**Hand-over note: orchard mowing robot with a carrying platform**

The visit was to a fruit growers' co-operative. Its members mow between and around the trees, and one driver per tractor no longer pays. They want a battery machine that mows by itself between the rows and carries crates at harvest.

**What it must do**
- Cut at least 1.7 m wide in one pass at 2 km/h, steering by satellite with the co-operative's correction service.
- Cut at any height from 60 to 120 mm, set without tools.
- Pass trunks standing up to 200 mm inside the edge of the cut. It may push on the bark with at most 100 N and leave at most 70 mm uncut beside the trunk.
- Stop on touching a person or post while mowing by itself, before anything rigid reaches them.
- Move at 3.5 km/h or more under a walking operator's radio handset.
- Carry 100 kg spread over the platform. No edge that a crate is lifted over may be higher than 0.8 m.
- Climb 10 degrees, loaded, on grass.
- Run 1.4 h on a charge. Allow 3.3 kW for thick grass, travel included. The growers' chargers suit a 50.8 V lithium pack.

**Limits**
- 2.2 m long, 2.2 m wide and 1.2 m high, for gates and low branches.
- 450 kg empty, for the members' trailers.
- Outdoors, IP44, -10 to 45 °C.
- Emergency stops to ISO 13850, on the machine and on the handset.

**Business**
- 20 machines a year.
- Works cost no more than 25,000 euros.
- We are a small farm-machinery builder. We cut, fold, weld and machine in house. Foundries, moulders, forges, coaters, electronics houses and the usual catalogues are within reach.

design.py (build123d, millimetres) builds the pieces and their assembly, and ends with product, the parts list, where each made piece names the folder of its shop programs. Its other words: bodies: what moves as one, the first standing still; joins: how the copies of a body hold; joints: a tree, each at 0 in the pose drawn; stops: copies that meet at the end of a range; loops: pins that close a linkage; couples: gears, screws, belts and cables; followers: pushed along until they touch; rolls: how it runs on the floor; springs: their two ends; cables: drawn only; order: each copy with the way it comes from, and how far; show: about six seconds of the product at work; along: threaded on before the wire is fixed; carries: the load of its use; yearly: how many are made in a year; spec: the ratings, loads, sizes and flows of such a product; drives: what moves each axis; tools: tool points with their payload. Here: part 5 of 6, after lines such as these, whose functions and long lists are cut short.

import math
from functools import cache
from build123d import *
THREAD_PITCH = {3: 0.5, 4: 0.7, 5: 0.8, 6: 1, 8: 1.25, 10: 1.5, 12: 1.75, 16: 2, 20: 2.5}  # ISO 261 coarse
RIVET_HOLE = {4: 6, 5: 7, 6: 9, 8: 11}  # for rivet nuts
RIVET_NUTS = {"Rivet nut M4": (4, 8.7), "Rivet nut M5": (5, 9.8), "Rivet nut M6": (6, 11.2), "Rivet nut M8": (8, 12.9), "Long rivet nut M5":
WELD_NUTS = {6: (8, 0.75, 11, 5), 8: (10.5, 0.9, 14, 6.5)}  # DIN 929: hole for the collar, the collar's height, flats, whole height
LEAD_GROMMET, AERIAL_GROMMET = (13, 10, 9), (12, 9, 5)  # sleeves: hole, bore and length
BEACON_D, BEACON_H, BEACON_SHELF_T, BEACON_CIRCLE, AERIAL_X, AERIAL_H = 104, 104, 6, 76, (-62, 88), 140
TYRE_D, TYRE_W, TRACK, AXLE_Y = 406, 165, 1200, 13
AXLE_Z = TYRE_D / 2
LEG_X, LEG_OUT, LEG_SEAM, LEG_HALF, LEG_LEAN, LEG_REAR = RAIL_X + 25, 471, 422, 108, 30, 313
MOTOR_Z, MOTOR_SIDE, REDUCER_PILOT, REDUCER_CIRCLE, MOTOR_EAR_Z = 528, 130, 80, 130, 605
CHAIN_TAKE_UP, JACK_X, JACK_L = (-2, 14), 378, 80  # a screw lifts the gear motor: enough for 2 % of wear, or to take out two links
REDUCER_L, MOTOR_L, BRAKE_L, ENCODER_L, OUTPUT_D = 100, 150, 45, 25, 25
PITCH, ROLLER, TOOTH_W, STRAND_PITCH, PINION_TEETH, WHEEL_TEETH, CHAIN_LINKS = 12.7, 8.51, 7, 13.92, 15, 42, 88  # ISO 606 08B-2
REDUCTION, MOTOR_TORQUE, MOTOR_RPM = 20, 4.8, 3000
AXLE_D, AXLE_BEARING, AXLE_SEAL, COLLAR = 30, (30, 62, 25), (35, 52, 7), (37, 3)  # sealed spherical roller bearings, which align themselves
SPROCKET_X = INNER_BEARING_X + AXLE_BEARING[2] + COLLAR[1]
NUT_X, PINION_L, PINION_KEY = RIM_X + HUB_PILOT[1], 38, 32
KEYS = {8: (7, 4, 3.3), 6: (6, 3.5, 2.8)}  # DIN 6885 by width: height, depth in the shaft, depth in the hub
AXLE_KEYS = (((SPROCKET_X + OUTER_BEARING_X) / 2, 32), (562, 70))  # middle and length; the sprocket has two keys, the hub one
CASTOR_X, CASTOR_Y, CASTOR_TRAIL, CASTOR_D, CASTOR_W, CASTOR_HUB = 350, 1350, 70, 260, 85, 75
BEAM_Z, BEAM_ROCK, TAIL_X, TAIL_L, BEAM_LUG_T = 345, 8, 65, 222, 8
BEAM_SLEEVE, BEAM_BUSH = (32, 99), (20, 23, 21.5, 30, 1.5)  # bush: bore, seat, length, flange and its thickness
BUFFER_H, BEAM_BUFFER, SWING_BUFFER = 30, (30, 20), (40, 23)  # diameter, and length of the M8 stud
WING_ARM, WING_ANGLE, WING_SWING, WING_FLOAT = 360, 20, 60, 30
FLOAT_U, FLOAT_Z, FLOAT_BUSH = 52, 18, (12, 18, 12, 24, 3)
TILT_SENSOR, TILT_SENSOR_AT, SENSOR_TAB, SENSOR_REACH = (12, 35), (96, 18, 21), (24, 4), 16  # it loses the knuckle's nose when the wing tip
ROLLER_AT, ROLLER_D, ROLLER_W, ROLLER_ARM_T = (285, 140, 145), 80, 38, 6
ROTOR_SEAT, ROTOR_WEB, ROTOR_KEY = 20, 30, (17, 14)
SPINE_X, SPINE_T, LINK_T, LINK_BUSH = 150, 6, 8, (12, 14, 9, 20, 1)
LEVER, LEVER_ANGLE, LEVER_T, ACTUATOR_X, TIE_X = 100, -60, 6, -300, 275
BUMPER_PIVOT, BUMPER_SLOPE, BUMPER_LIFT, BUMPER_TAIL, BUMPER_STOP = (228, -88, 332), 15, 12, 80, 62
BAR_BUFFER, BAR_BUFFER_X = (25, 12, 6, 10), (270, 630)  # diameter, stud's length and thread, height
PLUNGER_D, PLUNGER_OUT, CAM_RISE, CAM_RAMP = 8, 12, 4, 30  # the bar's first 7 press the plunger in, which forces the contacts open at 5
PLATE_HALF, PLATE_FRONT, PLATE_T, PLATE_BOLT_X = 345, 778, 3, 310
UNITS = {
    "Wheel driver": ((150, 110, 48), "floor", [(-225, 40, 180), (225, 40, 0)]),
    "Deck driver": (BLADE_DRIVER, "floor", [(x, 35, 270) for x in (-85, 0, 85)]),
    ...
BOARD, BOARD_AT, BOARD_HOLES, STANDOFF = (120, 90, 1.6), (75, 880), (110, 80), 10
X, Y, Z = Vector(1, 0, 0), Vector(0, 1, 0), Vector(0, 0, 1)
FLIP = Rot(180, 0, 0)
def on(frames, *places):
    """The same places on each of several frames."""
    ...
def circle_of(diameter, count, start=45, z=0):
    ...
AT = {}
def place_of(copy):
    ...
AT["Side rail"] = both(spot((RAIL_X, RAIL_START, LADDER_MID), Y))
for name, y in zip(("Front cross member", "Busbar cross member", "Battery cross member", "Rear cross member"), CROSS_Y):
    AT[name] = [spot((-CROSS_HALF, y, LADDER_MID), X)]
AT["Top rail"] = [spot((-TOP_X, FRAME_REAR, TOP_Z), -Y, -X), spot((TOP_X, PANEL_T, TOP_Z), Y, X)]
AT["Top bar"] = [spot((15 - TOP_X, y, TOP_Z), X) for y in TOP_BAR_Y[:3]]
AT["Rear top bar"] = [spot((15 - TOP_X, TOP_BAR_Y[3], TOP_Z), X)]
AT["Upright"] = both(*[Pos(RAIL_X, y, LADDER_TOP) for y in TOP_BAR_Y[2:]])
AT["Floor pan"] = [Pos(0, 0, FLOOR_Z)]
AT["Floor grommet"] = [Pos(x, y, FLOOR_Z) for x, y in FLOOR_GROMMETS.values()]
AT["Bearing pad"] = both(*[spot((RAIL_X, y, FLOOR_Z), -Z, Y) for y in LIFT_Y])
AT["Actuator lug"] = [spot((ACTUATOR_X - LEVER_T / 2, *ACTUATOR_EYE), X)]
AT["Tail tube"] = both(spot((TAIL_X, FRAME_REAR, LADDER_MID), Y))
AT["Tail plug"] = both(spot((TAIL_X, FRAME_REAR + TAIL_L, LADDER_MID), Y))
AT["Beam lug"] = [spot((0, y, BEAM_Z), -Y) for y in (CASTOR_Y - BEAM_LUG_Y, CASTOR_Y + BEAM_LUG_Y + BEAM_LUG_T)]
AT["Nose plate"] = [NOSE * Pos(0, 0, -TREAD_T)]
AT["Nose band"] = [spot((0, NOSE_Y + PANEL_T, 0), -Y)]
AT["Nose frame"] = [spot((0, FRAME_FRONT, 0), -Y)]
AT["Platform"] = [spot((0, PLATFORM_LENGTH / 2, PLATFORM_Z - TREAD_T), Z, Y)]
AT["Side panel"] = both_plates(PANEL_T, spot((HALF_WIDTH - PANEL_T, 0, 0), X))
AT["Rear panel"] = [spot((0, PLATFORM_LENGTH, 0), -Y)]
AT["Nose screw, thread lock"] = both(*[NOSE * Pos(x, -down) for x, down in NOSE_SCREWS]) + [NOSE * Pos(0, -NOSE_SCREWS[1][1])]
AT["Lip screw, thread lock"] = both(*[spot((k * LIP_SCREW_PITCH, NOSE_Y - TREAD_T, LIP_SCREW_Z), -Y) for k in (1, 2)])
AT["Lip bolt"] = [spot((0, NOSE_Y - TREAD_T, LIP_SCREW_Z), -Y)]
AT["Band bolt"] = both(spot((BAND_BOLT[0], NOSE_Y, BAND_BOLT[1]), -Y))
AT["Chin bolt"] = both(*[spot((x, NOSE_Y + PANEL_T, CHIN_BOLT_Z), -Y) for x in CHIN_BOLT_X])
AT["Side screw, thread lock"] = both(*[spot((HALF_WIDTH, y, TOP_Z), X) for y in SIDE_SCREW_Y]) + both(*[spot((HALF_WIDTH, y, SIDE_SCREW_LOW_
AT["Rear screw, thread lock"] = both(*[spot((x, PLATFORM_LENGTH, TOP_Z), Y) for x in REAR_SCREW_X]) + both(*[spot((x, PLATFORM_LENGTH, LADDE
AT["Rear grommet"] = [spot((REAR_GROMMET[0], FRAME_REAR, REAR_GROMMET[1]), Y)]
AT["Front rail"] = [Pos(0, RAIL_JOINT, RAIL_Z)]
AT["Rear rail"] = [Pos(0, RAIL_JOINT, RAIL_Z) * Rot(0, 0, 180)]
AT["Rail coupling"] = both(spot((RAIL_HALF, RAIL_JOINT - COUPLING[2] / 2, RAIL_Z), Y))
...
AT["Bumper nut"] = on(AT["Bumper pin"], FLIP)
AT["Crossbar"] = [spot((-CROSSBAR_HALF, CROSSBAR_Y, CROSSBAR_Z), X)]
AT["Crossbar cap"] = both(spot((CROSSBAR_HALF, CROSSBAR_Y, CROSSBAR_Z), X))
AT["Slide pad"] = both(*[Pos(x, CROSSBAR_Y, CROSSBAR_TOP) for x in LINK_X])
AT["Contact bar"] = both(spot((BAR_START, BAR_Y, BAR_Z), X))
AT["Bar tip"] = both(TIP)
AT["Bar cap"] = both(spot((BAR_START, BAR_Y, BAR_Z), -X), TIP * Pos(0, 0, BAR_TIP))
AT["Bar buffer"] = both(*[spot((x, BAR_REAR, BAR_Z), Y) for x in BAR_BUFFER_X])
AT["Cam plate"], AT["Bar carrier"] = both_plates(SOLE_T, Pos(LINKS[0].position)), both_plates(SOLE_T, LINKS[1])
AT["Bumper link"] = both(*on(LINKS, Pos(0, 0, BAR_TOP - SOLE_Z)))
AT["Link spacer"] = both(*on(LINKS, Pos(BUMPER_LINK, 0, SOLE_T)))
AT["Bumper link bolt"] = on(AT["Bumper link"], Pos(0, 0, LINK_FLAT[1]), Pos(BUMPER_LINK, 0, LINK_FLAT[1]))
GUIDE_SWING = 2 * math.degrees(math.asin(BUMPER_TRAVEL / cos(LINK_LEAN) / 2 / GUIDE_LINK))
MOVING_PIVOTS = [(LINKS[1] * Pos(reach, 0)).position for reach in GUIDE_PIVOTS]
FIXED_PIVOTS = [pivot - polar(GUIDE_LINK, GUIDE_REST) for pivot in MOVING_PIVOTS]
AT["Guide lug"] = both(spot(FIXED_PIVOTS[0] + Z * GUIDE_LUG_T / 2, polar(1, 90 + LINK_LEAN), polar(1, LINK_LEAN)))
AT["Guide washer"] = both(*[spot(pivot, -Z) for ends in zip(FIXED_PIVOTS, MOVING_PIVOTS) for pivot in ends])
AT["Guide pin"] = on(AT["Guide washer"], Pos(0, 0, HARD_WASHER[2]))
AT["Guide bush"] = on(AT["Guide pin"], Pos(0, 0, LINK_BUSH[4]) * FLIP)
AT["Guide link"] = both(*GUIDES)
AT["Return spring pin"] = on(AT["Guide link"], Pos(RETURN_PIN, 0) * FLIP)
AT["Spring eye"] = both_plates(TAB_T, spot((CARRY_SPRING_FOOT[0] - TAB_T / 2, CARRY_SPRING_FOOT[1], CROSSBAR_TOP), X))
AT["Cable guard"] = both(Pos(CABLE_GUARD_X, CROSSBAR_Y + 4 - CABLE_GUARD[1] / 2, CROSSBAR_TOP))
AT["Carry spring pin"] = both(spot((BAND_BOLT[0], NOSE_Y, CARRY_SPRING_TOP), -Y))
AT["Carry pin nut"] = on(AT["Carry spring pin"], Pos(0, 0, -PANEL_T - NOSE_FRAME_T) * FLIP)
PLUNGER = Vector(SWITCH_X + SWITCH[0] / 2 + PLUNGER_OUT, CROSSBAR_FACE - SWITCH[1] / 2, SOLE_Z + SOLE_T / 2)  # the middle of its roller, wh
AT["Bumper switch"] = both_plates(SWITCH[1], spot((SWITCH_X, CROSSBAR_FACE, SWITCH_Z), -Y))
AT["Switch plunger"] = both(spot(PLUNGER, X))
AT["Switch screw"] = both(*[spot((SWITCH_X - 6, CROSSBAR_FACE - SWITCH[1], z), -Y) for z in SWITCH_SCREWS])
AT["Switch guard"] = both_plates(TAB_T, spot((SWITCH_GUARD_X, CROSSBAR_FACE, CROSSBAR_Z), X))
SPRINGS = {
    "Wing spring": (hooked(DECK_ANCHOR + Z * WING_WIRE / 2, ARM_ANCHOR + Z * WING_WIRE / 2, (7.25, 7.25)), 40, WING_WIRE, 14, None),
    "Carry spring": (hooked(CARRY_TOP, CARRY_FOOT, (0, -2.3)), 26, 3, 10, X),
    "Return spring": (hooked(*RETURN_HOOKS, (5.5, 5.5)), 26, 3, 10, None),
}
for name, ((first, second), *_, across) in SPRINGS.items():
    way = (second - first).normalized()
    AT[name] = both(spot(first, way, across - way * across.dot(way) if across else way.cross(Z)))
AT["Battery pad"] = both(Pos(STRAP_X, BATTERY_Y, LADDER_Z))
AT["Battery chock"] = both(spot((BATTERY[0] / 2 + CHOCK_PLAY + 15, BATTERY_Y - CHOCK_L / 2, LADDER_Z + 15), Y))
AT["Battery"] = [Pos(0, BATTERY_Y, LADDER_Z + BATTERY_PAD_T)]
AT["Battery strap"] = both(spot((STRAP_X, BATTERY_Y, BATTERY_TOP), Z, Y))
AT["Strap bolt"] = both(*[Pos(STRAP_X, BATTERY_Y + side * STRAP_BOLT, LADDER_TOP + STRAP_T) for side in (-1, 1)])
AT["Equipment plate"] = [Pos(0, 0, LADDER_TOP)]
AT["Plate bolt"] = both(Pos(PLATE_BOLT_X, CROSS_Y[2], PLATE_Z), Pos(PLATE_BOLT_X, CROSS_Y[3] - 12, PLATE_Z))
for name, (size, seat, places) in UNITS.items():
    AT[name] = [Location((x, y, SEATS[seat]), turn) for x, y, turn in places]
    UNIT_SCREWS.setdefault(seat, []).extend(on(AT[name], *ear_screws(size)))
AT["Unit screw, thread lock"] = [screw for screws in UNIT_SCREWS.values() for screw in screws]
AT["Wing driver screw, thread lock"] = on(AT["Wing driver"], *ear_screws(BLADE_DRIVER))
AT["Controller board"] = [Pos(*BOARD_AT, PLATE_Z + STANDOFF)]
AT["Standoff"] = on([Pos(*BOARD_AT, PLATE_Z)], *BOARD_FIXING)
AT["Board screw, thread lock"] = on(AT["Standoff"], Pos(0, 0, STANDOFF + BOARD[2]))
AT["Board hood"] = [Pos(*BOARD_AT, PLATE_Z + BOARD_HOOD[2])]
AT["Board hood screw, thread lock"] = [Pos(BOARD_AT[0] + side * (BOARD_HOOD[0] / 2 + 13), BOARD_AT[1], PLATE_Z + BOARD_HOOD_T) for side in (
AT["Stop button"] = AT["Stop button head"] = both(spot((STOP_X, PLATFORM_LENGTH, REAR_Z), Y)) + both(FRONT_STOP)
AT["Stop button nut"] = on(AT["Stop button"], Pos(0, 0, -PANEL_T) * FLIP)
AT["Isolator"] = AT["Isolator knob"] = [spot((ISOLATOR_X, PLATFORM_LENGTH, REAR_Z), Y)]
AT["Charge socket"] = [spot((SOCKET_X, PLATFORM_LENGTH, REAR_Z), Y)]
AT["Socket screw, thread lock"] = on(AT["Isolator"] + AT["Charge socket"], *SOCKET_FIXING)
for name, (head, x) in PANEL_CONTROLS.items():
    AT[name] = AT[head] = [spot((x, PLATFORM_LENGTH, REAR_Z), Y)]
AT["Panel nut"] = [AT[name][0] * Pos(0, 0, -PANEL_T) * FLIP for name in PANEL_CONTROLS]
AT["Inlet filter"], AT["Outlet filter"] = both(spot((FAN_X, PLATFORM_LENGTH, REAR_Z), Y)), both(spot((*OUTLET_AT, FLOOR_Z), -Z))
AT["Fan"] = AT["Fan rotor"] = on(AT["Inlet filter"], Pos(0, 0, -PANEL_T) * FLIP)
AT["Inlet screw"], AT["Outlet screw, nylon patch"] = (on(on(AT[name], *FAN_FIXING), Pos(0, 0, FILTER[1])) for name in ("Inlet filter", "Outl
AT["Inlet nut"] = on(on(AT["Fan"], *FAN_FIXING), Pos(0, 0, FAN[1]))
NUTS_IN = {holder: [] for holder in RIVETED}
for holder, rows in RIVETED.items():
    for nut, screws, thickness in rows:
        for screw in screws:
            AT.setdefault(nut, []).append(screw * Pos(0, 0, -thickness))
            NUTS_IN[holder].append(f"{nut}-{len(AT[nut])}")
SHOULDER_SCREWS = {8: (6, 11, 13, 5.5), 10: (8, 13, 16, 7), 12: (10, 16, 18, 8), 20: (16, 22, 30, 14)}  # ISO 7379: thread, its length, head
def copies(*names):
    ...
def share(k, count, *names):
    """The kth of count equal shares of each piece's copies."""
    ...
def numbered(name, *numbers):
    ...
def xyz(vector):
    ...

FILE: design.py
def heading(place, way=Z):
    return (place * Pos(way)).position - place.position


def sided(vector, sign):
    x, y, z = Vector(vector)
    return Vector(sign * x, y, z)


SIDES = ((0, "left", -1), (1, "right", 1))
BLADES = ("left wing blade", "left blade", "middle blade", "right blade", "right wing blade")
WHITE, BLUE, DARK, ZINC, STAINLESS, STEEL = "white paint", "#1463c8 paint", "#33363a paint", "zinc steel", "stainless steel", "mild steel S235"

MADE = {
    (STEEL, WHITE): ["Side rail", "Front cross member", "Busbar cross member", "Battery cross member", "Rear cross member", "Top rail", "Top bar", "Rear top bar", "Upright", "Floor pan",
                     "Bearing pad", "Actuator lug", "Tail tube", "Beam lug", "Nose frame", "Left leg case", "Right leg case", "Left leg cover", "Right leg cover", "Castor beam", "Beam sleeve",
                     "Castor head", "Fork crown", "Fork cheek", "Bumper hanger", "Hanger cheek", "Hanger gusset", "Battery chock", "Bumper arm", "Arm foot", "Contact bar", "Bar tip", "Bar cap", "Bumper link",
                     "Crossbar cap", "Bar carrier", "Cam plate", "Guide lug", "Guide link", "Switch guard", "Spring eye", "Cable guard"],
    (STEEL, BLUE): ["Nose band", "Side panel", "Rear panel", "Camera bracket", "Wing arm", "Spring boss", "Sensor tab", "Left wing shell", "Right wing shell", "Guard tab", "Driver hood"],
    (STEEL, DARK): ["Lift link", "Lift lever", "Actuator lever", "Tie bar", "Deck shell", "Deck spine", "Deck brace", "Pivot pad", "Stop block", "Spring post", "Roller arm"],
    (STEEL, ZINC): ["Front rail", "Rear rail", "Rail coupling", "Rail post", "Antenna shelf", "Mast", "Mast foot", "Beacon shelf", "Link spacer", "Curtain strip", "Battery strap",
                    "Wheel spacer", "Bearing spacer", "Bearing cup", "Rotor hub"],
    ("structural steel S355", WHITE): ["Castor stem", "Crossbar"],
    ("structural steel S355", DARK): ["Wing post", "Lift shaft"],
    ("alloy steel 42CrMo4", ZINC): ["Axle"],  # of bar that comes quenched and tempered
    ("steel C45", ZINC): ["Wheel hub", "Spindle shaft"],
    ("stainless steel 304", STAINLESS): ["Seal sleeve"],
    ("wear steel 450 HB", "black paint"): ["Blade"],
    ("aluminium 5052-H32", "aluminium"): ["Platform", "Nose plate", "Equipment plate", "Board hood"],
    ("aluminium 6061-T6", "#77797a anodised aluminium"): ["Spindle housing", "Spindle cap", "Wing knuckle"],
    ("acetal (POM)", "#b3261e plastic"): ["Scalp roller"],
    ("HDPE", "black plastic"): ["Left trunk guard", "Right trunk guard"],
    ("rubber EPDM", "black rubber"): ["Debris curtain", "Battery pad"],
    ("FR4", "green"): ["Controller board"],
}


def thread(male, d, start, end, pitch=None):
    return {"male": male, "d": d, "pitch": pitch or THREAD_PITCH[d], "from": xyz(start), "to": xyz(end)}


def tapped(places, d, depth):
    return [thread(False, d, place.position, (place * Pos(0, 0, -depth)).position) for place in places]


def bought(name, material, finish, grams, *threads, **more):
    return {"bought": name, "material": material, "finish": finish, "grams": round(grams, 1), **({"threads": list(threads)} if threads else {}), **more}


def flange_bolt(d, length):
    return bought(f"hex flange bolt M{d} x {length}, serrated, class 8.8, zinc plated, DIN 6921", "steel, class 8.8", ZINC, d * d * (length + 3 * d) / 162, thread(True, d, Z * 0, Z * -length))


def shoulder_screw(shoulder, length):
    d, reach, _, _ = SHOULDER_SCREWS[shoulder]
    return bought(f"shoulder screw {shoulder} x {length}, M{d}, ISO 7379, 12.9, zinc flake", "steel, class 12.9", ZINC, shoulder**2 * (length + 2.2 * shoulder) / 162, thread(True, d, Z * 0, Z * -reach))


def rivet_nut(name):
    d, length = RIVET_NUTS[name]
    title = f"blind rivet nut M{d}, small countersunk head, sheet {'3-5.5' if name.startswith('Long') else '0.5-3'}, steel"
    return bought(title, "zinc steel", ZINC, (RIVET_HOLE[d] ** 2 - d * d) * length / 160, thread(False, d, Z * (d + 0.5 - length), Z * -length))


def weld_nut(d):
    _, collar, flats, height = WELD_NUTS[d]
    return bought(f"hexagon weld nut DIN 929 M{d}", STEEL, WHITE, flats**2 * height / 210, thread(False, d, Z * -collar, Z * (height - collar)))


def buffer(diameter, stud, d=8, height=BUFFER_H):
    return bought(f"rubber buffer {diameter} x {height} with one stud M{d} x {stud}", "rubber NR", "black rubber", diameter**2 * (height + 10) / 960, thread(True, d, Z * 0, Z * -stud))


def control(name, finish):
    return bought(name, "PA6", finish, 40, thread(True, 22, Z * 0, Z * -47, 1.5))


def sleeve_grommet(hole, bore, length):
    return bought(f"sleeve grommet for a {hole} mm hole, bore {bore}, cut to {length}", "rubber EPDM", "black rubber", (hole**2 - bore**2) * (length + 4) / 1100)


def standard(name, finish=ZINC):
    return {"bought": name, "finish": finish}


def bush(sizes):
    bore, seat, length, _, _ = sizes
    return bought(f"flanged bush {bore} x {seat} x {length}, bronze with PTFE lining", "bronze", "bronze", (seat**2 - bore**2) * (length + 4) / 150)


def key(width, length):
    return bought(f"parallel key DIN 6885 A {width} x {KEYS[width][0]} x {length}", "steel C45", "steel", width * KEYS[width][0] * length / 135)


def spring(name, coils, free):
    _, outside, wire, _, _ = SPRINGS[name]
    title = f"tension spring, stainless, wire {wire}, outside {outside}, {coils} coils, free length {free}"
    return bought(title, "stainless spring steel 301", "#6f7072 steel", (coils + 2) * (outside - wire) * wire**2 / 51)


GEAR_MOTOR_NAME = f"wheel gear motor 48 V 1.5 kW 3000 rpm, planetary reducer {REDUCTION}:1, spring brake 24 V 8 N m with cable release, 1024-line encoder"
BLADE_MOTOR_NAME = "frameless torque motor 85 x 23, bore 51, 48 V 3000 rpm, 2.4 N m, Hall sensors, thermistor"
ACTUATOR_NAME = "electric linear actuator 24 V 5 A 6000 N 5 mm/s, stroke 50, self-locking, end switches and potentiometer, IP66"
BLADE_DRIVER_PIECE = bought("brushless motor driver 48 V 25 A (60 A peak), CAN, braked stop input, safe torque off, IP67", "aluminium", "#b9bcc0 aluminium", 620, *tapped(HOOD_FIXING, 5, 10))
TYRE_NAME, CASTOR_WHEEL_NAME = "wheel with knobby tyre 16 x 6.5-7, steel rim 7 x 5, four holes on 110", "pneumatic wheel 3.00-4, 260 x 85, ball bearings, bore 20"
CAMERA_NAME, HANDSET_NAME = "ranging camera 24 V 6 W with ground lamp, Ethernet, IP67", "radio handset with two spring-return joysticks, stop button, battery and neck strap"
SWITCH_NAME, STOP_NAME = "safety limit switch with roller plunger, 2 NC with forced opening, 24 V 3 A, IP67", "sealed one-piece emergency stop button, 22 mm hole, 2 NC 24 V 3 A, IP67"

BEACON_NAME, ISOLATOR_NAME = "LED beacon 24 V 8 W, amber, IP66, three brass inserts M5", "battery isolator switch 60 V 250 A, IP67"
RESET_NAME, OVERRIDE_NAME = "sealed push button, 22 mm hole, 1 NO 24 V 3 A, IP67", "sealed key switch with spring return, 22 mm hole, 2 NO 24 V 3 A, IP67"
RELEASE_NAME, FAN_NAME = "turn-to-lock T-handle with two Bowden wires, 22 mm hole", "axial fan 120 x 120 x 25, 24 V 6 W, 180 m3/h, IP55"
BEARING_STEEL, AXLE_BEARING_NAME, SPINDLE_BEARING_NAME = "bearing steel 100Cr6", "sealed spherical roller bearing BS2-2206-2RS, 30 x 62 x 25", "ball bearing 6205-2RS C4, 25 x 52 x 15"

# What has neither a serrated head nor a lock nut goes in with medium thread-locking compound, but for the screws in the plastic of antennas and filters, which it would crack
BOUGHT = {
    **dict.fromkeys(("Band bolt", "Chin bolt", "Strap bolt", "Plate bolt"), flange_bolt(6, 16)),
    **dict.fromkeys(("Lip bolt", "Curtain bolt", "Post bolt"), flange_bolt(6, 20)),
    "Mast bolt": flange_bolt(6, 25),
    **dict.fromkeys(("Cover bolt", "Cup bolt", "Pinion bolt"), flange_bolt(8, 16)),
    **dict.fromkeys(("Wheel bolt", "Blade bolt", "Knuckle bolt"), flange_bolt(10, 16)),
    "Reducer bolt": flange_bolt(10, 20),
    "Block bolt": flange_bolt(10, 25),
    "Bumper link bolt": flange_bolt(8, 65),
    "Jack screw": standard(f"ISO4017 M8x{JACK_L}"),
    **dict.fromkeys(("Nose screw, thread lock", "Side screw, thread lock", "Rear screw, thread lock"), standard("ISO7380 M6x16", STAINLESS)),
    **dict.fromkeys(("Lip screw, thread lock", "Guard screw"), standard("ISO7380 M6x20", STAINLESS)),
    "Hood screw, thread lock": standard("ISO7380 M5x10", STAINLESS),
    **dict.fromkeys(("Beacon screw, thread lock", "Board hood screw, thread lock"), standard("ISO7380 M5x12", STAINLESS)),
    **dict.fromkeys(("Camera bolt", "Unit screw, thread lock", "Wing driver screw, thread lock"), standard("ISO7380 M5x16", STAINLESS)),
    "Antenna screw": standard("ISO4762 M3x10", STAINLESS),
    "Inlet screw": standard("ISO4762 M4x45", STAINLESS),
    "Outlet screw, nylon patch": bought("socket head screw M4 x 20 with nylon locking patch, ISO 4762, A2", "stainless steel 304", STAINLESS, 2.7, thread(True, 4, Z * 0, Z * -20)),
    "Board screw, thread lock": standard("ISO4762 M3x6", STAINLESS),
    **dict.fromkeys(("Socket screw, thread lock", "Cap screw"), standard("ISO4762 M4x12", STAINLESS)),
    "Camera screw, thread lock": standard("ISO4762 M4x8", STAINLESS),
    "Spindle bolt, thread lock": standard("ISO4762 M6x16", STAINLESS),
    "Switch screw": standard("ISO4762 M5x40", STAINLESS),
    **dict.fromkeys(("Beam pin", "Castor axle"), shoulder_screw(20, 120)),
    **dict.fromkeys(("Link pin", "Guide pin"), shoulder_screw(12, 10)),
    "Roller pin": shoulder_screw(12, 40),
    "Float pin": shoulder_screw(12, 80),
    "Bumper pin": shoulder_screw(12, 60),
    "Actuator pin": shoulder_screw(10, 30),
    "Rod pin": shoulder_screw(10, 40),
    "Return spring pin": shoulder_screw(8, 20),
    "Wing spring pin": shoulder_screw(10, 12),
    "Carry spring pin": shoulder_screw(8, 16),
    **dict.fromkeys(("Beam nut", "Castor axle nut"), standard("ISO7040 M16")),
    **dict.fromkeys(("Float nut", "Bumper nut"), standard("ISO7040 M10")),
    **dict.fromkeys(("Link nut", "Roller nut"), standard("ISO4035 M10")),
    **dict.fromkeys(("Actuator nut", "Buffer nut"), standard("ISO7040 M8")),
    **dict.fromkeys(("Axle nut", "Stem nut"), standard("ISO7040 M20")),
    "Rotor nut": standard("ISO4035 M16x1.5"),
    "Gland nut": standard("ISO4035 M12x1.5"),
    "Jack lock nut": standard("ISO4035 M8"),
    "Inlet nut": standard("ISO10511 M4"),
    "Sensor nut": bought("thin nut M12 x 1", "brass", "nickel", 4, thread(False, 12, Z * 0, Z * 4, 1)),
    **dict.fromkeys(("Stop button nut", "Panel nut"), bought("panel nut M22 x 1.5", "PA6", "black plastic", 2, thread(False, 22, Z * 0, Z * 6, 1.5))),
    **dict.fromkeys(("Link washer", "Roller washer", "Guide washer"), bought("hardened washer DIN 6340 M10, 10.5 x 28 x 4, zinc flake", "steel, 350 HV", ZINC, 17)),
    **dict.fromkeys(("Axle washer", "Stem washer"), standard("ISO7089 M20")),
    "Rotor washer": standard("ISO7089 M16"),
    "Knuckle washer": bought("large washer ISO 7093 M10, 10.5 x 30 x 2.5", "steel", ZINC, 12),
    "Guard washer": bought("large washer ISO 7093 M6, 6.4 x 18 x 1.6", "steel", ZINC, 2.8),
    "Pinion washer": bought("shaft end washer 8.4 x 30 x 2", "steel", ZINC, 10),
    "Rivet nut M4": rivet_nut("Rivet nut M4"),
    "Rivet nut M5": rivet_nut("Rivet nut M5"),
    "Rivet nut M6": rivet_nut("Rivet nut M6"),
    "Rivet nut M8": rivet_nut("Rivet nut M8"),
    "Long rivet nut M5": rivet_nut("Long rivet nut M5"),
    "Long rivet nut M6": rivet_nut("Long rivet nut M6"),
    **dict.fromkeys(("Cover nut", "Jack nut"), weld_nut(8)),
    "Carry pin nut": weld_nut(6),
    "Cover shim": bought("slotted laminated shim 20 x 35 for M8, peeled to 1.5", "stainless steel 304", STAINLESS, 7),
    "Slide pad": bought("self-adhesive slide pad 30 x 22 x 2", "UHMW-PE", "white plastic", 1.2),
    "Grub screw": standard("ISO4026 M6x6", STAINLESS),
    "Sprocket key": key(8, AXLE_KEYS[0][1]),
    "Hub key": key(8, AXLE_KEYS[1][1]),
    "Pinion key": key(8, PINION_KEY),
    "Rotor key": key(6, ROTOR_KEY[1]),
    "Axle bearing outer ring": bought(AXLE_BEARING_NAME, BEARING_STEEL, "steel", 240),
    "Axle bearing inner ring": bought(AXLE_BEARING_NAME, BEARING_STEEL, "steel", 100),
    **dict.fromkeys(("Spindle bearing outer ring", "Knuckle bearing outer ring"), bought(SPINDLE_BEARING_NAME, BEARING_STEEL, "steel", 90)),
    **dict.fromkeys(("Spindle bearing inner ring", "Knuckle bearing inner ring"), bought(SPINDLE_BEARING_NAME, BEARING_STEEL, "steel", 40)),
    "Castor bearing cup": bought("taper roller bearing 32005, 25 x 47 x 15", BEARING_STEEL, "steel", 36),
    "Castor bearing cone": bought("taper roller bearing 32005, 25 x 47 x 15", BEARING_STEEL, "steel", 74),
    "Circlip": bought("bore circlip DIN 472 52 x 2, groove 55 x 2.15", "spring steel", "blackened steel", 8, flexible=True),
    "Beam bush": bush(BEAM_BUSH),
    **dict.fromkeys(("Link bush", "Guide bush"), bush(LINK_BUSH)),
    "Float bush": bush(FLOAT_BUSH),
    "Pillow block": bought("pillow block UCP205 with sealed insert and grub screw", "cast iron", "green paint", 715),
    "Pillow block ring": bought("pillow block UCP205 with sealed insert and grub screw", BEARING_STEEL, "steel", 86, *tapped([GRUB], 6, 6)),
    "Axle seal": bought("rotary shaft seal 35 x 52 x 7, type A, nbr", "rubber NBR", "black rubber", 16),
    "Castor seal": bought("rotary shaft seal 32 x 47 x 7, type A, nbr", "rubber NBR", "black rubber", 13),
    "Sealing cap": bought("sealing cap 52 x 7, nbr", "rubber NBR", "black rubber", 18),
    "Floor grommet": bought("rubber grommet, blind, 25 x 17, 2.5 mm panel", "rubber EPDM", "black rubber", 3, flexible=True),
    "Rear grommet": bought("rubber grommet, blind, 25 x 17, 2 mm panel", "rubber EPDM", "black rubber", 3, flexible=True),
    "Lead grommet": sleeve_grommet(*LEAD_GROMMET),
    "Aerial grommet": sleeve_grommet(*AERIAL_GROMMET),
    "Mast grommet": bought("tube end grommet for 27 x 2, bore 19", "rubber EPDM", "black rubber", 2.5),
    "Cable gland": standard("GLAND M12", "light grey plastic"),
    "Vent plug": bought("pressure equalising plug M12 x 1.5, IP67", "PA6", "dark grey plastic", 2, thread(True, 12, Z * 0, Z * -6, 1.5)),
    "Beam buffer": buffer(*BEAM_BUFFER),
    "Swing buffer": buffer(*SWING_BUFFER),
    "Bar buffer": buffer(*BAR_BUFFER),
    "Tail plug": bought("ribbed plug for tube 50 x 50 x 3", "LDPE", "black plastic", 14),
    "Dust cap": bought("hub dust cap 47, nbr", "rubber NBR", "black rubber", 14),
    "Standoff": bought("male-female hexagon standoff M3 x 10 + 6", "brass", "nickel", 2, thread(True, 3, Z * 0, Z * -6), *tapped([Pos(Z * STANDOFF)], 3, 7)),
    "Wing spring": spring("Wing spring", 45, 265),
    "Carry spring": spring("Carry spring", 42, 190),
    "Return spring": spring("Return spring", 22, 115),
    "Pinion": bought(f"sprocket 08B-2, {PINION_TEETH} teeth, hardened, bore {OUTPUT_D} with keyway", "steel C45", "steel", 430),
    "Axle sprocket": bought(f"sprocket 08B-2, {WHEEL_TEETH} teeth, bore {AXLE_D} with two keyways", "steel C45", "steel", 2750),
    "Chain": bought(f"roller chain 08B-2, duplex, {CHAIN_LINKS} pitches, with connecting link", "steel", "grey steel", 1500),
    "Reducer": bought(GEAR_MOTOR_NAME, "steel", "black paint", 6000, *tapped(circle_of(REDUCER_CIRCLE, 4), 10, 20)),
    "Reducer shaft": bought(GEAR_MOTOR_NAME, "steel", "steel", 550, *tapped([Pos(Z * (SPROCKET_X + PINION_L - 0.5 - LEG_X))], 8, 19)),
    "Wheel motor": bought(GEAR_MOTOR_NAME, "aluminium", "black paint", 5500),
    "Wheel motor rotor": bought(GEAR_MOTOR_NAME, "steel", "steel", 2500),
    "Wheel brake": bought(GEAR_MOTOR_NAME, "steel", "black paint", 1800),
    "Wheel encoder": bought(GEAR_MOTOR_NAME, "aluminium", "aluminium", 200),
    "Rim": bought(TYRE_NAME, "steel", "#b4b7ba paint", 2400),
    "Tyre": bought(TYRE_NAME, "rubber", "#2e2b28 rubber", 3800),
    "Castor tyre": bought(CASTOR_WHEEL_NAME, "rubber", "black rubber", 1080),
    "Castor rim": bought(CASTOR_WHEEL_NAME, "steel", ZINC, 814),
    "Castor wheel bearings": bought(CASTOR_WHEEL_NAME, BEARING_STEEL, "steel", 242),
    "Blade motor stator": bought(BLADE_MOTOR_NAME, "laminated silicon steel and potted copper", "copper", 464),
    "Blade motor rotor": bought(BLADE_MOTOR_NAME, "steel ring with neodymium magnets", "nickel", 191),
    "Lift actuator": bought(ACTUATOR_NAME, "aluminium", "aluminium", 1400),
    "Lift actuator motor": bought(ACTUATOR_NAME, "steel", "black paint", 950),
    "Lift actuator rod": bought(ACTUATOR_NAME, "stainless steel 304", "stainless steel", 350),
    **dict.fromkeys(("Deck driver", "Wing driver"), BLADE_DRIVER_PIECE),
    "Wheel driver": bought("servo driver 48 V 50 A (100 A peak), CAN, braked stop input, safe torque off, encoder input, brake output 24 V 1.5 A", "aluminium", "#b9bcc0 aluminium", 1100),
    "Lift driver": bought("DC motor driver 24 V 10 A, CAN, potentiometer input", "aluminium", "#b9bcc0 aluminium", 150),
    "Busbar block": bought("power distribution block 60 V 200 A, fused outputs 2 x 80 A, 5 x 25 A, 1 x 7.5 A, with CAN, stop and enable feed-through", "PA6", "black plastic", 650),
    "Main fuse": bought("fuse 80 V 200 A in a covered holder", "PA6", "black plastic", 180),
    "Contactor": bought("contactor 60 V 250 A, coil 24 V 4 W, with precharge resistor and fused 10 A tap", "PA6", "black plastic", 480),
    "Converter": bought("DC converter 36-72 V to 24 V 20 A 480 W, five fused outputs", "aluminium", "#b9bcc0 aluminium", 750),
    "Computer": bought("fanless computer 24 V 30 W with LTE modem and inertial sensor", "aluminium", "dark grey aluminium", 1400),
    "Safety relay": bought("two-channel safety relay 24 V, instant and 2 s delayed contacts 8 A, monitored reset, muting input", "PA6", "yellow plastic", 450),
    "Satellite receiver": bought("dual-antenna RTK satellite receiver 5 V 2 W", "aluminium", "black aluminium", 220),
    "Radio receiver": bought("radio receiver 24 V 3 W with CAN and stop contacts", "PA6", "grey plastic", 190),
    "Battery": bought("lithium-ion battery 50.8 V 120 Ah, 200 A, with protection, thermistors and CAN, steel case", "steel", "dark grey paint", 58000),
    "Satellite antenna": bought("helical RTK satellite antenna with SMA socket, IP67", "PC", "#22262e plastic", 30, *tapped(on(ANTENNA_FIXING, FLIP), 3, 8)),
    "Beacon base": bought(BEACON_NAME, "PA6", "#5a2a08 plastic", 170, *tapped(on(BEACON_FIXING, FLIP), 5, 8)),
    "Beacon lens": bought(BEACON_NAME, "PC", "#e2600a plastic", 130),
    "Whip aerial": bought("whip aerial with M6 stud and lead", "TPE", "black plastic", 25, thread(True, 6, Z * 0, Z * -BEACON_SHELF_T)),
    "Camera": bought(CAMERA_NAME, "aluminium", "#c4c4c0 paint", 110, *tapped(CAMERA_FIXING, 4, 8)),
    "Camera window": bought(CAMERA_NAME, "glass", "black glass", 3),
    "Camera indicator": bought(CAMERA_NAME, "PC", "white plastic", 5),
    "Camera lamp": bought(CAMERA_NAME, "PC", "#45464c plastic", 20),
    "Bumper switch": bought(SWITCH_NAME, "zinc", "light grey paint", 120),
    "Switch plunger": bought(SWITCH_NAME, "stainless steel 304", "stainless steel", 8),
    "Stop button": control(STOP_NAME, "yellow plastic"),
    "Stop button head": bought(STOP_NAME, "PC", "red plastic", 15),
    "Reset button": control(RESET_NAME, "black plastic"),
    "Reset button cap": bought(RESET_NAME, "PC", "blue plastic", 3),
    "Override switch": control(OVERRIDE_NAME, "black plastic"),
    "Override switch key": bought(OVERRIDE_NAME, "brass", "nickel", 25),
    "Brake release": control(RELEASE_NAME, "black plastic"),
    "Brake release handle": bought(RELEASE_NAME, "PA6", "black plastic", 30),
    "Tilt sensor": bought("inductive safety sensor M12 x 1, 24 V, range 6 on aluminium, IP67", "stainless steel 304", STAINLESS, 25, thread(True, 12, Z * 0, Z * TILT_SENSOR[1], 1)),
    "Fan": bought(FAN_NAME, "PBT", "black plastic", 110),
    "Fan rotor": bought(FAN_NAME, "PBT", "black plastic", 70),
    **dict.fromkeys(("Inlet filter", "Outlet filter"), bought("louvred vent grille 120 with filter mat, IP54", "ABS", "black plastic", 70)),
    "Isolator": bought(ISOLATOR_NAME, "PA6", "black plastic", 260),
    "Isolator knob": bought(ISOLATOR_NAME, "PA6", "red plastic", 25),
    "Charge socket": bought("charge socket 60 V 50 A with cap, IP67", "PA6", "black plastic", 140),
    "Handset case": bought(HANDSET_NAME, "PA6", "#f5b30f plastic", 900),
    "Handset top": bought(HANDSET_NAME, "PA6", "#26262a plastic", 450),
    "Handset stop": bought(HANDSET_NAME, "PC", "red plastic", 20),
    "Handset knob": bought(HANDSET_NAME, "PA6", "#26262a plastic", 3),
    "Handset strap": bought(HANDSET_NAME, "webbing", "black fabric", 50),
}

SPINDLE_FIXED = ("Spindle housing", "Spindle bearing outer ring", "Blade motor stator", "Spindle cap", "Cap screw", "Vent plug", "Lead grommet", "Spindle bolt, thread lock")
SPINDLE_TURNING = ("Spindle shaft", "Spindle bearing inner ring", "Rotor hub", "Rotor key", "Rotor washer", "Rotor nut", "Blade motor rotor", "Blade", "Blade bolt")
GEAR_MOTOR_PARTS = ("Reducer", "Reducer shaft", "Wheel motor", "Wheel motor rotor", "Wheel brake", "Wheel encoder")

bodies = {
    "frame": ["Side rail-1"],
    "castor beam": copies("Castor beam", "Beam sleeve", "Beam bush", "Beam buffer", "Castor head", "Castor bearing cup", "Dust cap", "Castor seal") + NUTS_IN["Castor beam-1"],
    "actuator": copies("Lift actuator", "Lift actuator motor") + ["Actuator pin-1", "Actuator nut-1"],
    "actuator rod": ["Lift actuator rod-1", "Rod pin-1", "Actuator nut-2"],
    "tie bar": ["Tie bar-1", "Link bush-5", "Link bush-6"],
    "deck": copies("Deck shell", "Deck spine", "Deck brace", "Pivot pad", "Spring post", "Roller arm", "Roller pin", "Roller washer", "Roller nut", "Debris curtain", "Curtain strip", "Curtain bolt", "Wing post",
                   "Knuckle bearing inner ring", "Knuckle washer", "Knuckle bolt", "Stop block", "Swing buffer", "Buffer nut", "Wing spring") + NUTS_IN["Deck shell-1"]
    + numbered("Link pin", 1, 2, 3, 4) + numbered("Link washer", 1, 2, 3, 4) + numbered("Link nut", 1, 2, 3, 4) + numbered("Wing spring pin", 1, 3) + numbered("Bearing spacer", 6, 7) + numbered("Circlip", 2, 3, 4)
    + [copy for k in (1, 2, 3) for copy in share(k, 5, *SPINDLE_FIXED)],
    "bumper": copies("Bumper arm", "Arm foot", "Crossbar", "Crossbar cap", "Slide pad", "Guide lug", "Spring eye", "Cable guard", "Bumper switch", "Switch screw", "Switch guard")
    + copies("Guide pin", "Guide washer")[::2] + NUTS_IN["Crossbar-1"],
}
for k, shaft in enumerate(("front lift shaft", "rear lift shaft")):
    bodies[shaft] = share(k, 2, "Lift shaft", "Lift link", "Pillow block ring", "Grub screw") + share(k, 3, "Link bush") + [f"Lift lever-{k + 1}", f"Link pin-{k + 5}", f"Link washer-{k + 5}", f"Link nut-{k + 5}"]
bodies["front lift shaft"] += copies("Actuator lever")
for k, blade in enumerate(BLADES):
    bodies[blade] = share(k, 5, *SPINDLE_TURNING) + [f"Bearing spacer-{k + 1}"]
for k, side, _ in SIDES:
    bodies |= {
        f"{side} wheel": share(k, 2, "Axle", "Axle bearing inner ring", "Sprocket key", "Hub key", "Axle sprocket", "Seal sleeve", "Wheel hub", "Axle washer", "Axle nut", "Rim", "Tyre", "Wheel bolt"),
        f"{side} pinion": share(k, 2, "Reducer shaft", "Pinion", "Pinion key", "Pinion washer", "Pinion bolt"),
        f"{side} rotor": share(k, 2, "Wheel motor rotor"),
        f"{side} fork": share(k, 2, "Castor stem", "Fork crown", "Fork cheek", "Castor bearing cone", "Stem washer", "Stem nut", "Wheel spacer", "Castor wheel bearings", "Castor axle", "Castor axle nut"),
        f"{side} castor wheel": share(k, 2, "Castor tyre", "Castor rim"),
        f"{side} roller": share(k, 2, "Scalp roller"),
        f"{side} knuckle": share(k, 2, "Wing knuckle", "Knuckle bearing outer ring", "Float bush") + [f"Circlip-{k + 6}"],
        f"{side} wing": share(k, 2, "Wing arm", "Spring boss", "Sensor tab", "Tilt sensor", "Sensor nut", "Float pin", "Float nut", "Guard tab", "Guard washer", "Guard screw", "Wing driver", "Wing driver screw, thread lock", "Driver hood", "Hood screw, thread lock")
        + share(4 * k, 5, *SPINDLE_FIXED) + [f"{side.title()} wing shell-1", f"{side.title()} trunk guard-1", f"Wing spring pin-{2 * k + 2}", f"Circlip-{4 * k + 1}"] + NUTS_IN[f"{side.title()} wing shell-1"],
        f"{side} front guide": share(2 * k, 4, "Guide link", "Guide bush", "Return spring pin") + share(k, 2, "Return spring"),
        f"{side} rear guide": share(2 * k + 1, 4, "Guide link", "Guide bush", "Return spring pin"),
        f"{side} contact bar": share(k, 2, "Contact bar", "Bar tip", "Bar cap", "Bar buffer", "Bar carrier", "Cam plate", "Bumper link", "Link spacer", "Bumper link bolt")
        + share(k, 2, "Guide pin", "Guide washer")[1::2] + NUTS_IN[f"Contact bar-{k + 1}"],
        f"{side} plunger": share(k, 2, "Switch plunger"),
    }


def joined(kind, first, second):
    """Joins copies to their shares of other copies; a piece's name stands for all of its copies."""
    first, second = (copies(group) if isinstance(group, str) else group for group in (first, second))
    count = max(len(first), len(second))
    return [[first[k * len(first) // count], second[k * len(second) // count], kind] for k in range(count)]


CROSS_MEMBERS = ("Front cross member", "Busbar cross member", "Battery cross member", "Rear cross member")
LEG_CASE_COPIES, WING_SHELL_COPIES = copies("Left leg case", "Right leg case"), copies("Left wing shell", "Right wing shell")
WELDS = [
    *[(member, "Side rail") for member in CROSS_MEMBERS], *[(member, "Floor pan") for member in ("Side rail", *CROSS_MEMBERS, "Bearing pad", "Actuator lug", "Hanger cheek", "Hanger gusset", "Battery chock")],
    ("Hanger cheek", "Bumper hanger"), ("Hanger gusset", "Front cross member"), ("Cover nut", LEG_CASE_COPIES), ("Carry pin nut", "Nose frame"), ("Jack nut", "Floor pan"),
    ("Stop block", "Pivot pad"), ("Wing post", "Pivot pad"), ("Spring post", "Pivot pad"), ("Spring boss", "Wing arm"), ("Sensor tab", "Wing arm"),
    ("Tail tube", "Rear cross member"), *[([lug], "Tail tube") for lug in copies("Beam lug")], ("Upright", "Side rail"), (LEG_CASE_COPIES, "Side rail"), (LEG_CASE_COPIES, ["Top bar-2"]), (LEG_CASE_COPIES, "Top rail"),
    *[([bar], "Top rail") for bar in copies("Top bar", "Rear top bar")], (numbered("Upright", 1, 3), ["Top bar-3"]), (numbered("Upright", 2, 4), "Rear top bar"),
    ("Rail coupling", "Front rail"), ("Rail coupling", "Rear rail"), ("Antenna shelf", "Front rail"),
    (numbered("Rail post", 1, 2, 3, 8, 9, 10), "Front rail"), (numbered("Rail post", 4, 5, 6, 7, 11, 12, 13, 14), "Rear rail"), ("Mast foot", "Mast"), ("Beacon shelf", "Mast"),
    ("Beam sleeve", "Castor beam"), ("Castor head", "Castor beam"), ("Castor stem", "Fork crown"), ("Fork cheek", "Fork crown"),
    ("Lift link", "Lift shaft"), ("Lift lever", "Lift shaft"), ("Actuator lever", ["Lift shaft-1"]),
    *[(piece, "Deck shell") for piece in ("Deck spine", "Deck brace", "Pivot pad", "Roller arm")], ("Deck brace", "Deck spine"), ("Pivot pad", "Deck spine"), ("Wing arm", WING_SHELL_COPIES), ("Guard tab", WING_SHELL_COPIES),
    ("Bumper arm", "Arm foot"), *[(piece, "Crossbar") for piece in ("Arm foot", "Spring eye", "Cable guard", "Crossbar cap", "Guide lug", "Switch guard")],
    *[(piece, "Contact bar") for piece in ("Bar tip", "Bar carrier", "Cam plate", numbered("Bar cap", 1, 3))], (numbered("Bar cap", 2, 4), "Bar tip"),
]
PRESS_FITS = [
    ("Axle bearing outer ring", "Bearing cup"), ("Axle bearing inner ring", "Axle"), ("Sealing cap", numbered("Bearing cup", 1, 3)), ("Axle seal", numbered("Bearing cup", 2, 4)),
    ("Tail plug", "Tail tube"), ("Castor seal", "Castor head"), ("Mast grommet", "Mast"), ("Aerial grommet", "Mast"), ("Beam bush", "Beam sleeve"), ("Castor bearing cup", "Castor head"), ("Dust cap", "Castor head"),
    (numbered("Link bush", 1, 2, 3, 4), "Lift link"), (numbered("Link bush", 5, 6), "Tie bar"), ("Float bush", "Wing knuckle"), ("Guide bush", "Guide link"),
    ("Knuckle bearing outer ring", "Wing knuckle"), ("Spindle bearing outer ring", "Spindle housing"), ("Spindle bearing inner ring", "Spindle shaft"), ("Lead grommet", "Spindle housing"),
]
joins = [join for kind, pairs in (
    ("weld", WELDS),  # MIG fillets; TIG on the guard rail; the nuts are projection welded
    ("crimp", [(nuts, [holder]) for holder, nuts in NUTS_IN.items()]),  # rivet nuts, upset behind the wall once it is coated
    ("press", PRESS_FITS),
    ("glue", [("Blade motor stator", "Spindle housing"), ("Blade motor rotor", "Rotor hub"), ("Battery pad", "Floor pan"), ("Slide pad", "Crossbar")]),  # retaining compound; contact adhesive
    ("snap", [("Floor grommet", "Floor pan"), ("Rear grommet", "Rear panel")]),  # folded into their holes
    ("rests", [("Handset case", "Platform")]),
) for pair in pairs for join in joined(kind, *pair)]


def joint(name, parent, point, axis, sign=1, moves=None, kind="hinge", **more):
    """A joint as it is on the right side; a sign of -1 gives its mirror image."""
    axis = sided(axis, sign) * (sign if kind == "hinge" else 1)
    return {"name": name, "type": kind, "on": parent, "moves": moves or name, "at": xyz(sided(point, sign)), "axis": xyz(axis), **more}


joints = [
    joint("castor beam", "frame", BEAM.position, Y, range=[-BEAM_ROCK, BEAM_ROCK], holds_by="load"),  # uneven ground rocks it
    joint("actuator", "frame", EYE, X),
    joint("lift", "actuator", ROD_END, ROD_WAY, moves="actuator rod", kind="slide", range=[0, round(ROD_STROKE, 1)]),
    joint("front lift shaft", "frame", LIFT_AXES[0].position, X),
    joint("rear lift shaft", "frame", LIFT_AXES[1].position, X),
    joint("deck", "front lift shaft", DECK_PINS[0].position, X),
    joint("tie bar", "front lift shaft", LEVER_PINS[0].position + X * TIE_X, X),
    joint("bumper", "frame", (0, *BUMPER_PIVOT[1:]), -X, range=[0, BUMPER_LIFT]),
]
stops = [
    {"joint": "castor beam", "at": BEAM_ROCK, "between": ["Beam buffer-1", "Tail tube-1"]},
    {"joint": "castor beam", "at": -BEAM_ROCK, "between": ["Beam buffer-2", "Tail tube-2"]},
    {"joint": "bumper", "at": 0, "between": ["Bumper arm-1", "Bumper pin-2"]},
    {"joint": "bumper", "at": BUMPER_LIFT, "between": ["Bumper arm-1", "Bumper hanger-1"]},
]
loops = [
    {"between": ["actuator rod", "front lift shaft"], "at": xyz(ROD_END), "axis": xyz(X)},  # the levers' slots can also slide over this pin when the ground lifts the deck
    {"between": ["tie bar", "rear lift shaft"], "at": xyz(LEVER_PINS[1].position + X * TIE_X), "axis": xyz(X)},
    {"between": ["deck", "rear lift shaft"], "at": xyz(DECK_PINS[1].position), "axis": xyz(X)},
]
WHEEL_RATIO = REDUCTION * WHEEL_TEETH / PINION_TEETH
WHEEL_TORQUE = round(MOTOR_TORQUE * WHEEL_RATIO * 0.9, -1)
couples, followers, springs = [], [], []
drives = [{"joint": "lift", "by": ["Lift actuator-1", "Lift actuator rod-1"], "rated": 6000, "peak": 6000, "speed": 5, "brake": True}]  # the brake is its self-locking screw
for k, side, sign in SIDES:
    n = k + 1
    joints += [
        joint(f"{side} wheel", "frame", (TRACK / 2, AXLE_Y, AXLE_Z), X, sign),
        joint(f"{side} pinion", "frame", GEAR_MOTOR.position, X, sign),
        joint(f"{side} rotor", "frame", GEAR_MOTOR.position - X * (REDUCER_L + MOTOR_L / 2), X, sign),
        joint(f"{side} swivel", "castor beam", (CASTOR_X, CASTOR_Y, BEAM_Z), Z, sign, f"{side} fork", holds_by="load"),
        joint(f"{side} castor wheel", f"{side} fork", CASTOR_AXLES[1].position, X, sign),
        joint(f"{side} roller", "deck", ROLLER_AT, X, sign),
        joint(f"{side} wing swing", "deck", KNUCKLE.position, Z, sign, f"{side} knuckle", range=[0, WING_SWING]),
        joint(f"{side} wing float", f"{side} knuckle", FLOAT.position, -heading(FLOAT), sign, f"{side} wing", range=[0, WING_FLOAT]),
        joint(f"{side} contact", "bumper", FIXED_PIVOTS[0], Z, sign, f"{side} front guide", range=[0, round(GUIDE_SWING, 2)]),
        joint(f"{side} rear guide", "bumper", FIXED_PIVOTS[1], Z, sign),
        joint(f"{side} contact bar", f"{side} front guide", MOVING_PIVOTS[0], Z, sign),
        joint(f"{side} plunger", "bumper", PLUNGER, -X, sign, kind="slide", range=[0, CAM_RISE + 1]),
    ]
    stops += [
        {"joint": f"{side} wing swing", "at": 0, "between": [f"Wing arm-{n}", f"Swing buffer-{2 * n - 1}"]},
        {"joint": f"{side} wing swing", "at": WING_SWING, "between": [f"Wing arm-{n}", f"Swing buffer-{2 * n}"]},
        *[{"joint": f"{side} wing float", "at": end, "between": [f"Wing arm-{n}", f"Wing knuckle-{n}"]} for end in (0, WING_FLOAT)],
        {"joint": f"{side} contact", "at": 0, "between": [f"Link spacer-{2 * n}", "Crossbar-1"]},
        {"joint": f"{side} contact", "at": round(GUIDE_SWING, 2), "between": [f"Bar buffer-{2 * n}", "Crossbar-1"]},
    ]
    loops.append({"between": [f"{side} contact bar", f"{side} rear guide"], "at": xyz(sided(MOVING_PIVOTS[1], sign)), "axis": xyz(Z)})
    couples += [
        {"follows": f"{side} pinion", "drive": f"{side} wheel", "between": [f"Pinion-{n}", f"Axle sprocket-{n}"], "belt": f"Chain-{n}"},
        {"follows": f"{side} rotor", "drive": f"{side} pinion", "ratio": REDUCTION, "between": [f"Wheel motor rotor-{n}", f"Reducer shaft-{n}"], "unit": True},
    ]
    followers.append({"joint": f"{side} plunger", "between": [f"Switch plunger-{n}", f"Cam plate-{n}"], "toward": -1})
    drives.append({"joint": f"{side} wheel", "by": [f"Wheel motor-{n}", f"Wheel motor rotor-{n}"], "rated": WHEEL_TORQUE, "peak": 2 * WHEEL_TORQUE, "speed": round(6 * MOTOR_RPM / WHEEL_RATIO), "brake": True})
    for name, start, end in (("Wing spring", "deck", f"{side} wing"), ("Carry spring", "frame", "bumper"), ("Return spring", f"{side} front guide", f"{side} rear guide")):
        first, second = SPRINGS[name][0]
        springs.append({"copy": f"{name}-{n}", "from": [start, xyz(sided(first, sign))], "to": [end, xyz(sided(second, sign))]})
for k, (blade, parent) in enumerate(zip(BLADES, ("left wing", "deck", "deck", "deck", "right wing"))):
    joints.append(joint(blade, parent, SPINDLES[k].position, Z))
    drives.append({"joint": blade, "by": share(k, 5, "Blade motor stator", "Blade motor rotor"), "rated": 2.4, "peak": 6.7, "speed": 6 * MOTOR_RPM})

# ---------------------------------------------------------------- Order of assembly


def bring(group, way, travel=80):
    """One step: copies that come together from one side."""
    return [{"put": copies(group) if isinstance(group, str) else group, "from": xyz(way), "travel": travel}]


def fit(group, way=Z, travel=60):
    """Copies that come along an axis of their own; those from one side share a step."""
    sides = {}
    for copy in copies(group) if isinstance(group, str) else group:
        sides.setdefault(tuple(xyz(heading(place_of(copy), way))), []).append(copy)
    return [step for side, alike in sides.items() for step in bring(alike, side, travel)]


def along_path(group, *moves):
    return [{"put": group, "path": [xyz(move) for move in moves]}]


def built(name, first, *steps):
    """A group that is built aside, on its first copies."""
    return [{"group": name, "steps": [{"put": first if isinstance(first, list) else [first]}, *[step for some in steps for step in some]]}]


def set_nuts(*holders, travel=20):
    return fit([nut for holder in holders for nut in NUTS_IN[holder]], Z, travel)


def bearings(name, number, way, travel=120):
    return bring([f"{name} outer ring-{number}", f"{name} inner ring-{number}"], way, travel)


def bearing_stack(name, k, number):
    return bearings(name, 2 * k + 1, Z) + bring([f"Bearing spacer-{number}"], Z) + bearings(name, 2 * k + 2, Z) + bring([f"Circlip-{number}"], Z)


def spindle_steps(k):
    def own(*names):
        return share(k, 5, *names)

    return built(f"spindle {k + 1}", own("Spindle housing"), bearing_stack("Spindle bearing", k, k + 1), fit(own("Spindle shaft"), -Z, 120),
                 along_path(own("Rotor key"), heading(SPINDLES[k], X) * 5, Z * 60), *[fit(own(name)) for name in ("Rotor hub", "Rotor washer", "Rotor nut")],
                 bring(own("Blade motor stator", "Blade motor rotor"), Z), *[fit(own(name)) for name in ("Lead grommet", "Spindle cap", "Cap screw", "Vent plug")])


def mount_spindle(k):
    return bring([f"@spindle {k + 1}"], Z) + [step for name in ("Spindle bolt, thread lock", "Blade", "Blade bolt") for step in fit(share(k, 5, name), -Z if name == "Blade" else Z)]


def leg_steps(k, side, sign):
    # The cover is drawn on by a tube that presses its bearing's inner ring onto the axle
    def own(*names):
        return share(k, 2, *names)

    out, inner, outer = X * sign, 2 * k + 1, 2 * k + 2
    return [
        *along_path(own(*GEAR_MOTOR_PARTS), out * -70, Z * 200), *fit(own("Reducer bolt")), *fit(own("Jack lock nut")), *fit(own("Jack screw"), Z, 100),
        *bring([f"Bearing cup-{inner}"], out), *fit(share(2 * k, 4, "Cup bolt")), *bring(own("Sealing cap"), -out, 30),
        *built(f"{side} axle", own("Axle"), bearings("Axle bearing", inner, -out), fit(own("Sprocket key")), bring(own("Axle sprocket"), out, 250)), *bring([f"@{side} axle"], out),
        *fit(own("Pinion key"), Z, 20), *[step for name in ("Pinion", "Pinion washer", "Pinion bolt") for step in fit(own(name))], {"put": own("Chain"), "in_place": "wound"},  # laid round both wheels, and closed by its connecting link
        *built(f"{side} cover", f"{side.title()} leg cover-1", bring([f"Bearing cup-{outer}"], -out), fit(share(2 * k + 1, 4, "Cup bolt")), bearings("Axle bearing", outer, -out), bring(own("Axle seal"), out)),
        *bring([f"@{side} cover"], out, 220), *[step for shim in own("Cover shim") for step in along_path([shim], out * -35, heading(place_of(shim)) * 150)],
        *fit(own("Cover bolt"), Z, 30), *fit(own("Seal sleeve"), Z, 200), *fit(own("Hub key"), Z, 20),
        *[step for name in ("Wheel hub", "Axle washer", "Axle nut") for step in fit(own(name), Z, 140)],
    ]


def fork_steps(k, side):
    def own(*names):
        return share(k, 2, *names)

    return built(f"{side} fork", own("Fork crown"), fit(own("Castor stem")), *[bring([cheek], X * way) for cheek, way in zip(own("Fork cheek"), (-1, 1))],
                 bring(own("Castor tyre", "Castor rim", "Castor wheel bearings"), -Z, 200), bring(own("Wheel spacer"), -Z, 200), fit(own("Castor axle"), Z, 160), fit(own("Castor axle nut")))


def lift_shaft_steps(k):
    blocks = [bring(share(2 * k + end, 4, "Pillow block", "Pillow block ring"), X * way) for end, way in ((0, -1), (1, 1))]
    links = [bring([link], X * way, 260) for link, way in zip(share(k, 2, "Lift link"), (-1, 1))]
    levers = bring([f"Lift lever-{k + 1}"], X, 150) + ([] if k else bring(["Actuator lever-2"], -X, 150) + bring(["Actuator lever-1"], -X, 150))
    return built(f"lift shaft {k + 1}", f"Lift shaft-{k + 1}", *links, levers, fit(share(k, 3, "Link bush")), *blocks, fit(share(k, 2, "Grub screw"))) + bring([f"@lift shaft {k + 1}"], -Z, 150)

def wing_steps(k, side):
    def own(*names):
        return share(k, 2, *names)

    shell = f"{side.title()} wing shell-1"
    return built(f"{side} knuckle", own("Wing knuckle"), bearing_stack("Knuckle bearing", k, k + 6), fit(own("Float bush"))) + built(
        f"{side} arm", own("Wing arm"), fit(own("Spring boss")), bring(own("Sensor tab"), -Z)) + built(
        f"{side} wing", shell, bring([f"@{side} arm"], Z), fit(own("Guard tab"), X), set_nuts(shell), mount_spindle(4 * k), bring([f"{side.title()} trunk guard-1"], -Z),
        fit(own("Tilt sensor"), -Z), fit(own("Sensor nut")[:1], Z, 30), along_path(own("Sensor nut")[1:], heading(AT["Tilt sensor"][k]) * 16, Z * -120),
        fit(own("Guard washer")), fit(own("Guard screw")), fit(own("Wing driver")), fit(own("Wing driver screw, thread lock")), bring(own("Driver hood"), Z), fit(own("Hood screw, thread lock")))


def hang_wing(k, side):
    def own(*names):
        return share(k, 2, *names)

    return [*bring([f"@{side} knuckle"], Z), *fit(own("Knuckle washer")), *fit(own("Knuckle bolt")), *bring([f"@{side} wing"], Z, 120), *fit(own("Float pin"), Z, 100), *fit(own("Float nut"), Z, 20),
            *fit(own("Wing spring pin")[:1]), *along_path(own("Wing spring"), heading(AT["Wing spring"][k]) * -4, Z * 60), *fit(own("Wing spring pin")[1:])]


def contact_bar_steps(k, side):
    def own(*names):
        return share(k, 2, *names)

    links = [step for n in (2 * k, 2 * k + 1) for step in built(f"guide link {n + 1}", f"Guide link-{n + 1}", fit(share(n, 4, "Guide bush")))]
    return links + built(f"{side} contact bar", own("Contact bar"), fit(own("Bar tip")), fit(own("Bar cap")), bring(own("Bar carrier", "Cam plate"), -Z), set_nuts(*own("Contact bar")), fit(own("Bar buffer"), Z, 20))


def hang_contact_bar(k, side):
    def own(*names):
        return share(k, 2, *names)

    return [*bring([f"@{side} contact bar"], -Z), *bring(own("Bumper switch", "Switch plunger"), -Z),
            *[step for name in ("Switch screw", "Link spacer", "Bumper link", "Bumper link bolt", "Guide washer") for step in fit(own(name), Z, 75)],
            *[step for n in (1, 2) for step in bring([f"@guide link {2 * k + n}"], -Z)], *fit(own("Guide pin")), *bring(own("Return spring"), -Z), *fit(own("Return spring pin"))]


def fit_each(*names):
    return [step for name in names for step in fit(name)]


FRAME_HOLDERS = copies("Front cross member", "Rear cross member", "Top rail", "Rear top bar", "Floor pan")
PLATE_UNITS = [name for name, (_, seat, _) in UNITS.items() if seat == "plate"]
PLATE_SCREWS = [copy for copy in copies("Unit screw, thread lock") if place_of(copy).position.Y > PLATE_FRONT]
order = [
    {"put": ["Side rail-1"]}, *bring(copies(*CROSS_MEMBERS), X), *bring(["Side rail-2"], X), *bring("Floor pan", -Z), *bring(copies("Bearing pad", "Actuator lug", "Jack nut"), -Z),
    *[step for k, side, _ in SIDES for step in built(f"{side} hanger", f"Bumper hanger-{k + 1}", bring(share(k, 2, "Hanger cheek"), Y)) + bring([f"@{side} hanger"], -Z)],
    *bring(copies("Hanger gusset", "Battery chock"), Z), *fit("Tail tube"), *bring("Beam lug", -Z), *fit("Upright"),
    *[step for k, side, sign in SIDES for step in built(f"{side} leg case", LEG_CASE_COPIES[k], fit(share(k, 2, "Cover nut"), Z, 20)) + bring([f"@{side} leg case"], X * sign)],
    *bring("Top rail", Z), *bring(copies("Top bar", "Rear top bar"), Z), *set_nuts(*FRAME_HOLDERS), *set_nuts(*copies(*CROSS_MEMBERS[1:3]), travel=180),
    *fit_each("Tail plug", "Floor grommet", "Outlet filter", "Outlet screw, nylon patch", *[name for name in UNITS if name not in PLATE_UNITS]), *fit([copy for copy in copies("Unit screw, thread lock") if copy not in PLATE_SCREWS], Z, 230),
    *lift_shaft_steps(0), *lift_shaft_steps(1), *fit("Block bolt"),
    *[step for side in SIDES for step in leg_steps(*side)],
    *[step for k, side, _ in SIDES for step in fork_steps(k, side)],
    *built("castors", "Castor beam-1", fit("Beam sleeve", Z, 120), fit("Castor head", -X), set_nuts("Castor beam-1"), fit_each("Beam bush", "Beam buffer"),
           *[bring(share(k, 4, "Castor bearing cup", "Castor bearing cone"), Z if k % 2 else -Z) for k in range(4)], bring("Castor seal", -Z),
           *[bring([f"@{side} fork"], -Z, 160) for _, side, _ in SIDES], fit_each("Stem washer", "Stem nut", "Dust cap")),
    *bring(["@castors"], -Z, 150), *fit("Beam pin", Z, 160), *fit("Beam nut"),
    *built("tie bar", "Tie bar-1", fit(numbered("Link bush", 5, 6))), *fit(numbered("Link washer", 5, 6), Z, 30), *bring(["@tie bar"], -Z),
    *fit(numbered("Link pin", 5, 6), Z, 40), *fit(numbered("Link nut", 5, 6)),
    *along_path(copies("Lift actuator", "Lift actuator motor", "Lift actuator rod"), heading(AT["Lift actuator"][0], -X) * 120), *fit_each("Actuator pin", "Rod pin"), *fit("Actuator nut", Z, 20),
    *[step for k in range(5) for step in spindle_steps(k)], *[step for k, side, _ in SIDES for step in wing_steps(k, side)],
    *built("deck", "Deck shell-1", bring("Deck spine", Z), bring(copies("Deck brace", "Pivot pad"), Z), bring(copies("Stop block", "Wing post", "Spring post"), Z), bring("Roller arm", -Y), set_nuts("Deck shell-1"),
           fit("Swing buffer", Z, 25), fit("Buffer nut", Z, 20), *map(mount_spindle, (1, 2, 3)),
           fit("Roller washer"), bring("Scalp roller", -Y), fit("Roller pin", Z, 70), fit_each("Roller nut", "Debris curtain", "Curtain strip", "Curtain bolt"), *[hang_wing(k, side) for k, side, _ in SIDES]),
    *bring(["@deck"], -Z, 200), *bring(numbered("Link washer", 1, 2, 3, 4), Z, 45), *fit(numbered("Link pin", 1, 2, 3, 4), Z, 40), *fit(numbered("Link nut", 1, 2, 3, 4)),
    *fit("Battery pad"), *fit("Battery", Z, 250), *fit("Battery strap", Z, 200), *fit("Strap bolt"),
    *built("equipment", "Equipment plate-1", set_nuts("Equipment plate-1"), fit_each(*PLATE_UNITS), fit(PLATE_SCREWS), fit_each("Standoff", "Controller board", "Board screw, thread lock", "Board hood", "Board hood screw, thread lock")),
    *along_path(["@equipment"], Z * 15, Y * 450), *fit("Plate bolt"),
    *built("nose frame", "Nose frame-1", fit("Carry pin nut"), set_nuts("Nose frame-1")), *bring(["@nose frame"], -Y),
    *fit_each("Chin bolt", "Nose band", "Band bolt"),
    *[step for k in (2, 3) for step in fit(share(k, 4, "Stop button", "Stop button head"))], *fit(numbered("Stop button nut", 3, 4)), *bring("Nose plate", Z), *fit_each("Nose screw, thread lock", "Lip screw, thread lock", "Lip bolt"),
    *built("camera", "Camera bracket-1", bring(copies("Camera", "Camera window", "Camera indicator", "Camera lamp"), -Z), fit("Camera screw, thread lock")), *bring(["@camera"], -Y), *fit("Camera bolt"),
    *[step for k, side, _ in SIDES for step in contact_bar_steps(k, side)],
    *built("bumper", "Crossbar-1", bring("Arm foot", Y), fit("Bumper arm", -Z), fit("Crossbar cap"), bring("Guide lug", -Z), bring("Switch guard", -Y), bring(copies("Spring eye", "Cable guard"), Z),
           set_nuts("Crossbar-1"), fit("Slide pad"), *[hang_contact_bar(k, side) for k, side, _ in SIDES]),
    *bring(["@bumper"], ARM_WAY, 150), *fit("Bumper pin", Z, 85), *fit("Bumper nut"),
    *along_path(copies("Carry spring"), (0, -1.4, -2), Y * -80), *fit("Carry spring pin"),
    *[step for k, _, sign in SIDES for step in bring([f"Side panel-{k + 1}"], X * sign)], *fit_each("Side screw, thread lock", "Cable gland"),
